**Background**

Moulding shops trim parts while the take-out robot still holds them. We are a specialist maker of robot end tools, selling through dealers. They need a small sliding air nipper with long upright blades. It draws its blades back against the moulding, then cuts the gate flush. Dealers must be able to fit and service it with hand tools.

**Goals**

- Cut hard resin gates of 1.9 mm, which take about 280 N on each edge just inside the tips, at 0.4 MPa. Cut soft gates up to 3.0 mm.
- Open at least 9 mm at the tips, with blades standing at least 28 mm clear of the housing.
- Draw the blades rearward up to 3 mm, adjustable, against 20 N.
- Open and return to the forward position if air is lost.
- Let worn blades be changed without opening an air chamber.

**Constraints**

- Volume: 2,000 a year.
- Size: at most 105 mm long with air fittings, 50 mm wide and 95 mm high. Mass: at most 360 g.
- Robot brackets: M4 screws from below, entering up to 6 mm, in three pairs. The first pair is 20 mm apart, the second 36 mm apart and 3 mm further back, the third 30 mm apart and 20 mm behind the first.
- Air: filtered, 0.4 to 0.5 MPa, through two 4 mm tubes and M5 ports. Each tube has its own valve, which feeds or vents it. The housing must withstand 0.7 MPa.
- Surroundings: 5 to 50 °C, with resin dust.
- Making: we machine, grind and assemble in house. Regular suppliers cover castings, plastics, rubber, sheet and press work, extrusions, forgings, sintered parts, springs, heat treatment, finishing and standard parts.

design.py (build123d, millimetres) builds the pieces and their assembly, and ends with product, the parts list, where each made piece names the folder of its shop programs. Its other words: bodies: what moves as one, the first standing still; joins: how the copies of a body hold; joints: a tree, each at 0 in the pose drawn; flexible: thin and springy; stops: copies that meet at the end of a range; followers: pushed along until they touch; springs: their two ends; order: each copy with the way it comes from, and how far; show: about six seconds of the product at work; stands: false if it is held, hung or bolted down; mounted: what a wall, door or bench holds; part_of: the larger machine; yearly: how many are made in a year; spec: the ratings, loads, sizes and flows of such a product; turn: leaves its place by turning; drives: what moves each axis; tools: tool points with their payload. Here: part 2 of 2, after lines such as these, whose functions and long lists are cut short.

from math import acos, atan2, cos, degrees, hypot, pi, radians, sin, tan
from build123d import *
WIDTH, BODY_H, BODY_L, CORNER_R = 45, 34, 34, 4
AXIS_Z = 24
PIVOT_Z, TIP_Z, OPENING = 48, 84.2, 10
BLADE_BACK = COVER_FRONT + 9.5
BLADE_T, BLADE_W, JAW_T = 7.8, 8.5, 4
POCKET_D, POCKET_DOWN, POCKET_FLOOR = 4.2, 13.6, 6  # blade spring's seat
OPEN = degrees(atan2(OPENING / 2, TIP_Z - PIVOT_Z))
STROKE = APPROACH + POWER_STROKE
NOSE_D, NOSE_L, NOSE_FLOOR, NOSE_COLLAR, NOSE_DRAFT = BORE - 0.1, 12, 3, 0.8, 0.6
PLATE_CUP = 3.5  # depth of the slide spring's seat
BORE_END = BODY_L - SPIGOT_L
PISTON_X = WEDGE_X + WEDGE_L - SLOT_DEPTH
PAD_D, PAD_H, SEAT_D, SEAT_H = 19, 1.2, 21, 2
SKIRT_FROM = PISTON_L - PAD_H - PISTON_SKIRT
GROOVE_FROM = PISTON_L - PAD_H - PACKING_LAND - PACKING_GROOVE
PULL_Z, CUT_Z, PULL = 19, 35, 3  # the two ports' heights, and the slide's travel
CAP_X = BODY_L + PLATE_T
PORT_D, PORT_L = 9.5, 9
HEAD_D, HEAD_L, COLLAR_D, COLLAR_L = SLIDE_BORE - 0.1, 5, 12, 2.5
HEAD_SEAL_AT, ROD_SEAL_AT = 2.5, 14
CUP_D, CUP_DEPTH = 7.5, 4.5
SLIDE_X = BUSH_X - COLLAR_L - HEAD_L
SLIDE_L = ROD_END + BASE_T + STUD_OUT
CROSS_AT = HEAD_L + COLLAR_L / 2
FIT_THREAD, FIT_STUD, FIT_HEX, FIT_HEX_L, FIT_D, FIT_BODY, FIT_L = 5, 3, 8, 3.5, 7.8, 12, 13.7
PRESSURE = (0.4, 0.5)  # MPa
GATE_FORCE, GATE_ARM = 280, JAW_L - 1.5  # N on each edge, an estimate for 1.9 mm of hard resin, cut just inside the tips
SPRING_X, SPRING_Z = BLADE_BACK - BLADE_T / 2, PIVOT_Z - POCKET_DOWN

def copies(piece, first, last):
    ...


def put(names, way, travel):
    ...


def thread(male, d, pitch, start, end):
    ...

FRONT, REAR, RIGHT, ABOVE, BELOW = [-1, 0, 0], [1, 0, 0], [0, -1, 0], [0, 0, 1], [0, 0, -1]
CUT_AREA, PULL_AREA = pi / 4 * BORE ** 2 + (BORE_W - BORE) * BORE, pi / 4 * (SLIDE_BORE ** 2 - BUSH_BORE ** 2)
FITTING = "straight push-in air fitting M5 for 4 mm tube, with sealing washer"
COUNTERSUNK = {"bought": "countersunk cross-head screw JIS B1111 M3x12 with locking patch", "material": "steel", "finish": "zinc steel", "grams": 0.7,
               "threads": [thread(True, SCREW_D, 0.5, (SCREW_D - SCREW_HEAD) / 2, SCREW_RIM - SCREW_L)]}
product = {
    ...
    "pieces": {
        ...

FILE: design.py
        "Lock washer": {"bought": "conical spring lock washer 4.3x7x0.5", "material": "spring steel", "finish": "nickel", "grams": 0.1},
        "Pivot screw": COUNTERSUNK,
        "Guide screw": COUNTERSUNK,
        "Wedge pin": {"bought": "grooved pin ISO 8740 2x12", "material": "steel", "finish": "steel", "grams": 0.3},
        "Stop screw": {"bought": "ISO4026 M3x8"},
        "Lock nut": {"bought": "ISO4032 M3"},
        "Rod clip": {"bought": "circlip DIN 471 8x0.8", "material": "spring steel", "finish": "blackened steel", "grams": 0.2, "flexible": True},
        "Fitting": {"bought": FITTING, "material": "brass", "finish": "nickel", "grams": 3.2, "threads": [thread(True, FIT_THREAD, 0.8, 0, -FIT_STUD)]},
        "Release collar": {"bought": FITTING, "material": "acetal (POM)", "finish": "#dfe2de plastic", "grams": 0.15},
        "Head seal": {"bought": "U-cup pneumatic lip seal NBR 14x18x2", "material": "rubber NBR", "finish": "black rubber", "grams": 0.2},
        "Rod seal": {"bought": "U-cup pneumatic lip seal NBR 6x9x2", "material": "rubber NBR", "finish": "black rubber", "grams": 0.1},
        "Plate seal": {"bought": "O-ring NBR 33x1.5, laid in an oval groove", "material": "rubber NBR", "finish": "black rubber", "grams": 0.25},
        "Port seal": {"bought": "ORING 5x1.5", "material": "rubber NBR"},
    },
    # Each spring works between two bodies, the rod floats in the lug and the wedge on its pin, and the collars push in to free a tube
    "bodies": {
        "base": ["Base-1", "Slide piston-1", "Head seal-1", "Rod seal-1", "Rod clip-1", "Stop screw-1", "Lock nut-1", "Fitting-2", "Release collar-2"],
        "body": ["Cylinder body-1", "Plate seal-1", "Rear plate-1", "Rear cap-1", "Rod bush-1", "Port seal-1", "Fitting-1", "Release collar-1", "Wedge guide-1", "Thrust plate-1",
                 "Front plate-1", "Cover-1", "Pivot sleeve-1", "Pivot screw-1", "Type label-1", "Variant label-1", "Piston spring-1", "Slide spring-1",
                 *copies("Slide guide", 1, 2), *copies("Guide screw", 1, 2), *copies("Lock washer", 1, 4), *copies("Corner screw", 1, 8)],
        "piston": ["Piston-1", "Packing-1", "Wedge-1", "Wedge pin-1"],
        "left blade": ["Left blade-1"],
        "right blade": ["Right blade-1", "Blade spring-1"],
    },
    "joins": [["Wedge pin-1", "Piston-1", "press"], ["Rod bush-1", "Rear cap-1", "press"],
              ["Type label-1", "Cylinder body-1", "glue"], ["Variant label-1", "Cylinder body-1", "glue"]],  # the labels are self-adhesive
    "joints": [
        {"name": "pull", "type": "slide", "on": "base", "moves": "body", "at": [SLIDE_X + ROD_SEAL_AT, 0, PULL_Z], "axis": REAR, "range": [0, PULL]},
        {"name": "cut", "type": "slide", "on": "body", "moves": "piston", "at": [PISTON_X + GROOVE_FROM, 0, AXIS_Z], "axis": FRONT, "range": [0, STROKE]},
        {"name": "left jaw", "type": "hinge", "on": "body", "moves": "left blade", "at": [BLADE_BACK - 0.75 * BLADE_T, 0, PIVOT_Z], "axis": REAR, "range": [0, OPEN]},
        {"name": "right jaw", "type": "hinge", "on": "body", "moves": "right blade", "at": [BLADE_BACK - 0.25 * BLADE_T, 0, PIVOT_Z], "axis": FRONT, "range": [0, OPEN]},
    ],
    "followers": [{"joint": "left jaw", "between": ["Left blade-1", "Wedge-1"], "toward": -1},
                  {"joint": "right jaw", "between": ["Right blade-1", "Wedge-1"], "toward": -1}],
    # The cut ends where the two blades meet, with 1.4 left between wedge and cover; the wedge at rest limits their opening
    "stops": [{"joint": "pull", "at": 0, "between": ["Rod bush-1", "Slide piston-1"]},
              {"joint": "pull", "at": PULL, "between": ["Rear cap-1", "Stop screw-1"]},
              {"joint": "cut", "at": 0, "between": ["Piston-1", "Rear plate-1"]}],
    "springs": [
        {"copy": "Piston spring-1", "from": ["body", [NOSE_FLOOR, 0, AXIS_Z]], "to": ["piston", [PISTON_X + SKIRT_FROM, 0, AXIS_Z]]},
        {"copy": "Slide spring-1", "from": ["body", [CAP_X - PLATE_CUP, 0, PULL_Z]], "to": ["base", [SLIDE_X + CUP_DEPTH, 0, PULL_Z]]},
        {"copy": "Blade spring-1", "from": ["right blade", [SPRING_X, POCKET_FLOOR, SPRING_Z]], "to": ["left blade", [SPRING_X, -POCKET_FLOOR, SPRING_Z]]},
    ],
    # No electrics. Air at 0.4 to 0.5 MPa comes from two venting valves on the robot: Fitting-1 cuts, Fitting-2 pulls.
    # Both cylinders are single acting, and their speeds are estimates. Their forces are area times pressure, before springs and seals
    "drives": [
        {"joint": "pull", "by": ["Slide piston-1", "Rear cap-1"], "rated": round(PULL_AREA * PRESSURE[0]), "peak": round(PULL_AREA * PRESSURE[1]), "speed": 30},
        {"joint": "cut", "by": ["Cylinder body-1", "Piston-1"], "rated": round(CUT_AREA * PRESSURE[0]), "peak": round(CUT_AREA * PRESSURE[1]), "speed": 80},
    ],
    "tools": [{"on": "Right blade-1", "at": [BLADE_BACK, -OPENING / 2, TIP_Z], "payload_kg": 0}],
    "order": [  # seals are stretched into their grooves, and springs go in at their free length
        {"put": ["Cylinder body-1"]},
        {"group": "piston", "steps": [{"put": ["Piston-1"]}, put("Wedge-1", FRONT, 12), put("Wedge pin-1", ABOVE, 22), put("Packing-1", REAR, 12)]},
        put("@piston", REAR, 40),  # the packing enters heel first
        {"group": "rear plate", "steps": [{"put": ["Rear plate-1"]}, put("Plate seal-1", FRONT, 8)]},
        put("@rear plate", REAR, 10),
        put("Slide spring-1", REAR, 15),
        {"group": "slide piston", "steps": [{"put": ["Slide piston-1"]}, put("Head seal-1", FRONT, 8), put("Rod seal-1", REAR, 15)]},
        {"group": "cap", "steps": [{"put": ["Rear cap-1"]}, put("Rod bush-1", FRONT, 25), put("@slide piston", FRONT, 35), put("Port seal-1", FRONT, 8)]},
        put("@cap", REAR, 15),  # grease keeps the port's ring in its seat; one arm holds the cap down on its pegs, the other drives the screws
        put(copies("Corner screw", 5, 8), REAR, 45),  # to 0.7 N m with thread locker, which keeps the zinc ears under 40 MPa
        put(copies("Slide guide", 1, 2), BELOW, 8),
        put("Piston spring-1", FRONT, 30),
        put("Wedge guide-1", FRONT, 20),  # its skirt is in the bore before the spring bears
        put("Front plate-1", FRONT, 20),  # one arm holds it home, the other drives the guide screws
        put(copies("Guide screw", 1, 2), BELOW, 15),
        {"group": "blade unit", "steps": [{"put": ["Right blade-1"]}, put("Blade spring-1", RIGHT, 20),
                                          {**put("Left blade-1", FRONT, 12), "turn": {"at": [0, 0, PIVOT_Z], "axis": FRONT, "angle": 20}},
                                          put("Pivot sleeve-1", REAR, 15), put("Thrust plate-1", FRONT, 10), put("Cover-1", FRONT, 15),
                                          put("Pivot screw-1", FRONT, 14)]},
        put("@blade unit", FRONT, 10),  # the sleeve's pilot enters the tab, and the heels the fork
        put(copies("Lock washer", 1, 4), FRONT, 15),
        put(copies("Corner screw", 1, 4), FRONT, 25),
        put("Base-1", REAR, 70),
        put("Rod clip-1", REAR, 8),
        put("Stop screw-1", REAR, 10),
        put("Lock nut-1", REAR, 10),
        put(["Fitting-1", "Release collar-1"], REAR, 30),
        put(["Fitting-2", "Release collar-2"], REAR, 10),
        put("Type label-1", RIGHT, 5),
        put("Variant label-1", RIGHT, 5),
    ],
    "show": [{"move": {"pull": PULL}, "seconds": 1}, {"move": {"cut": STROKE}, "seconds": 1}, {"move": {"cut": 0}, "seconds": 0.8},
             {"move": {"pull": 0}, "seconds": 0.8}, {"move": {"pull": PULL}, "seconds": 0.6}, {"move": {"cut": STROKE}, "seconds": 0.6},
             {"move": {"cut": 0}, "seconds": 0.6}, {"move": {"pull": 0}, "seconds": 0.6}],
    "stands": False,
    "mounted": ["Base-1"],
    "part_of": "take-out robot of an injection moulding machine",
    "spec": {
        "size": [91.5, WIDTH, TIP_Z],
        "grams": 322,
        "mates": [["Base-1", "M4"], ["Rear cap-1", "M5"], ["Slide piston-1", "M5"]],
        # At 0.4 MPa, spring and packing leave 344 N for both jaws together: 346 N on each edge at GATE_ARM with friction 0.1, and 282 N with 0.15.
        # The slide's spring takes 27 N of its 76 N, and returns it with 20 N at least.
        "work": [*[{"drive": "cut", "by": "fluid", "out": jaw, "travel": OPEN, "newtons": GATE_FORCE * GATE_ARM, "rated": CUT_AREA * PRESSURE[0]}
                   for jaw in ("left jaw", "right jaw")],
                 {"drive": "pull", "by": "fluid", "out": "pull", "travel": PULL, "newtons": 20, "rated": PULL_AREA * PRESSURE[0]}],
        "flows": [{"of": "air", "bar": 5, "in": [CAP_X + PORT_L + FIT_BODY, 0, CUT_Z], "out": [BORE_END - PAD_H / 2, 0, CUT_Z], "bore": 1},
                  {"of": "air", "bar": 5, "in": [SLIDE_X + SLIDE_L + FIT_BODY, 0, PULL_Z], "out": [SLIDE_X + CROSS_AT, 0, PULL_Z + COLLAR_D / 2], "bore": 1}],
        "loads": [{"in": "Cylinder body-1", "bar": 7}, {"in": "Rear cap-1", "bar": 7}],
    },
}
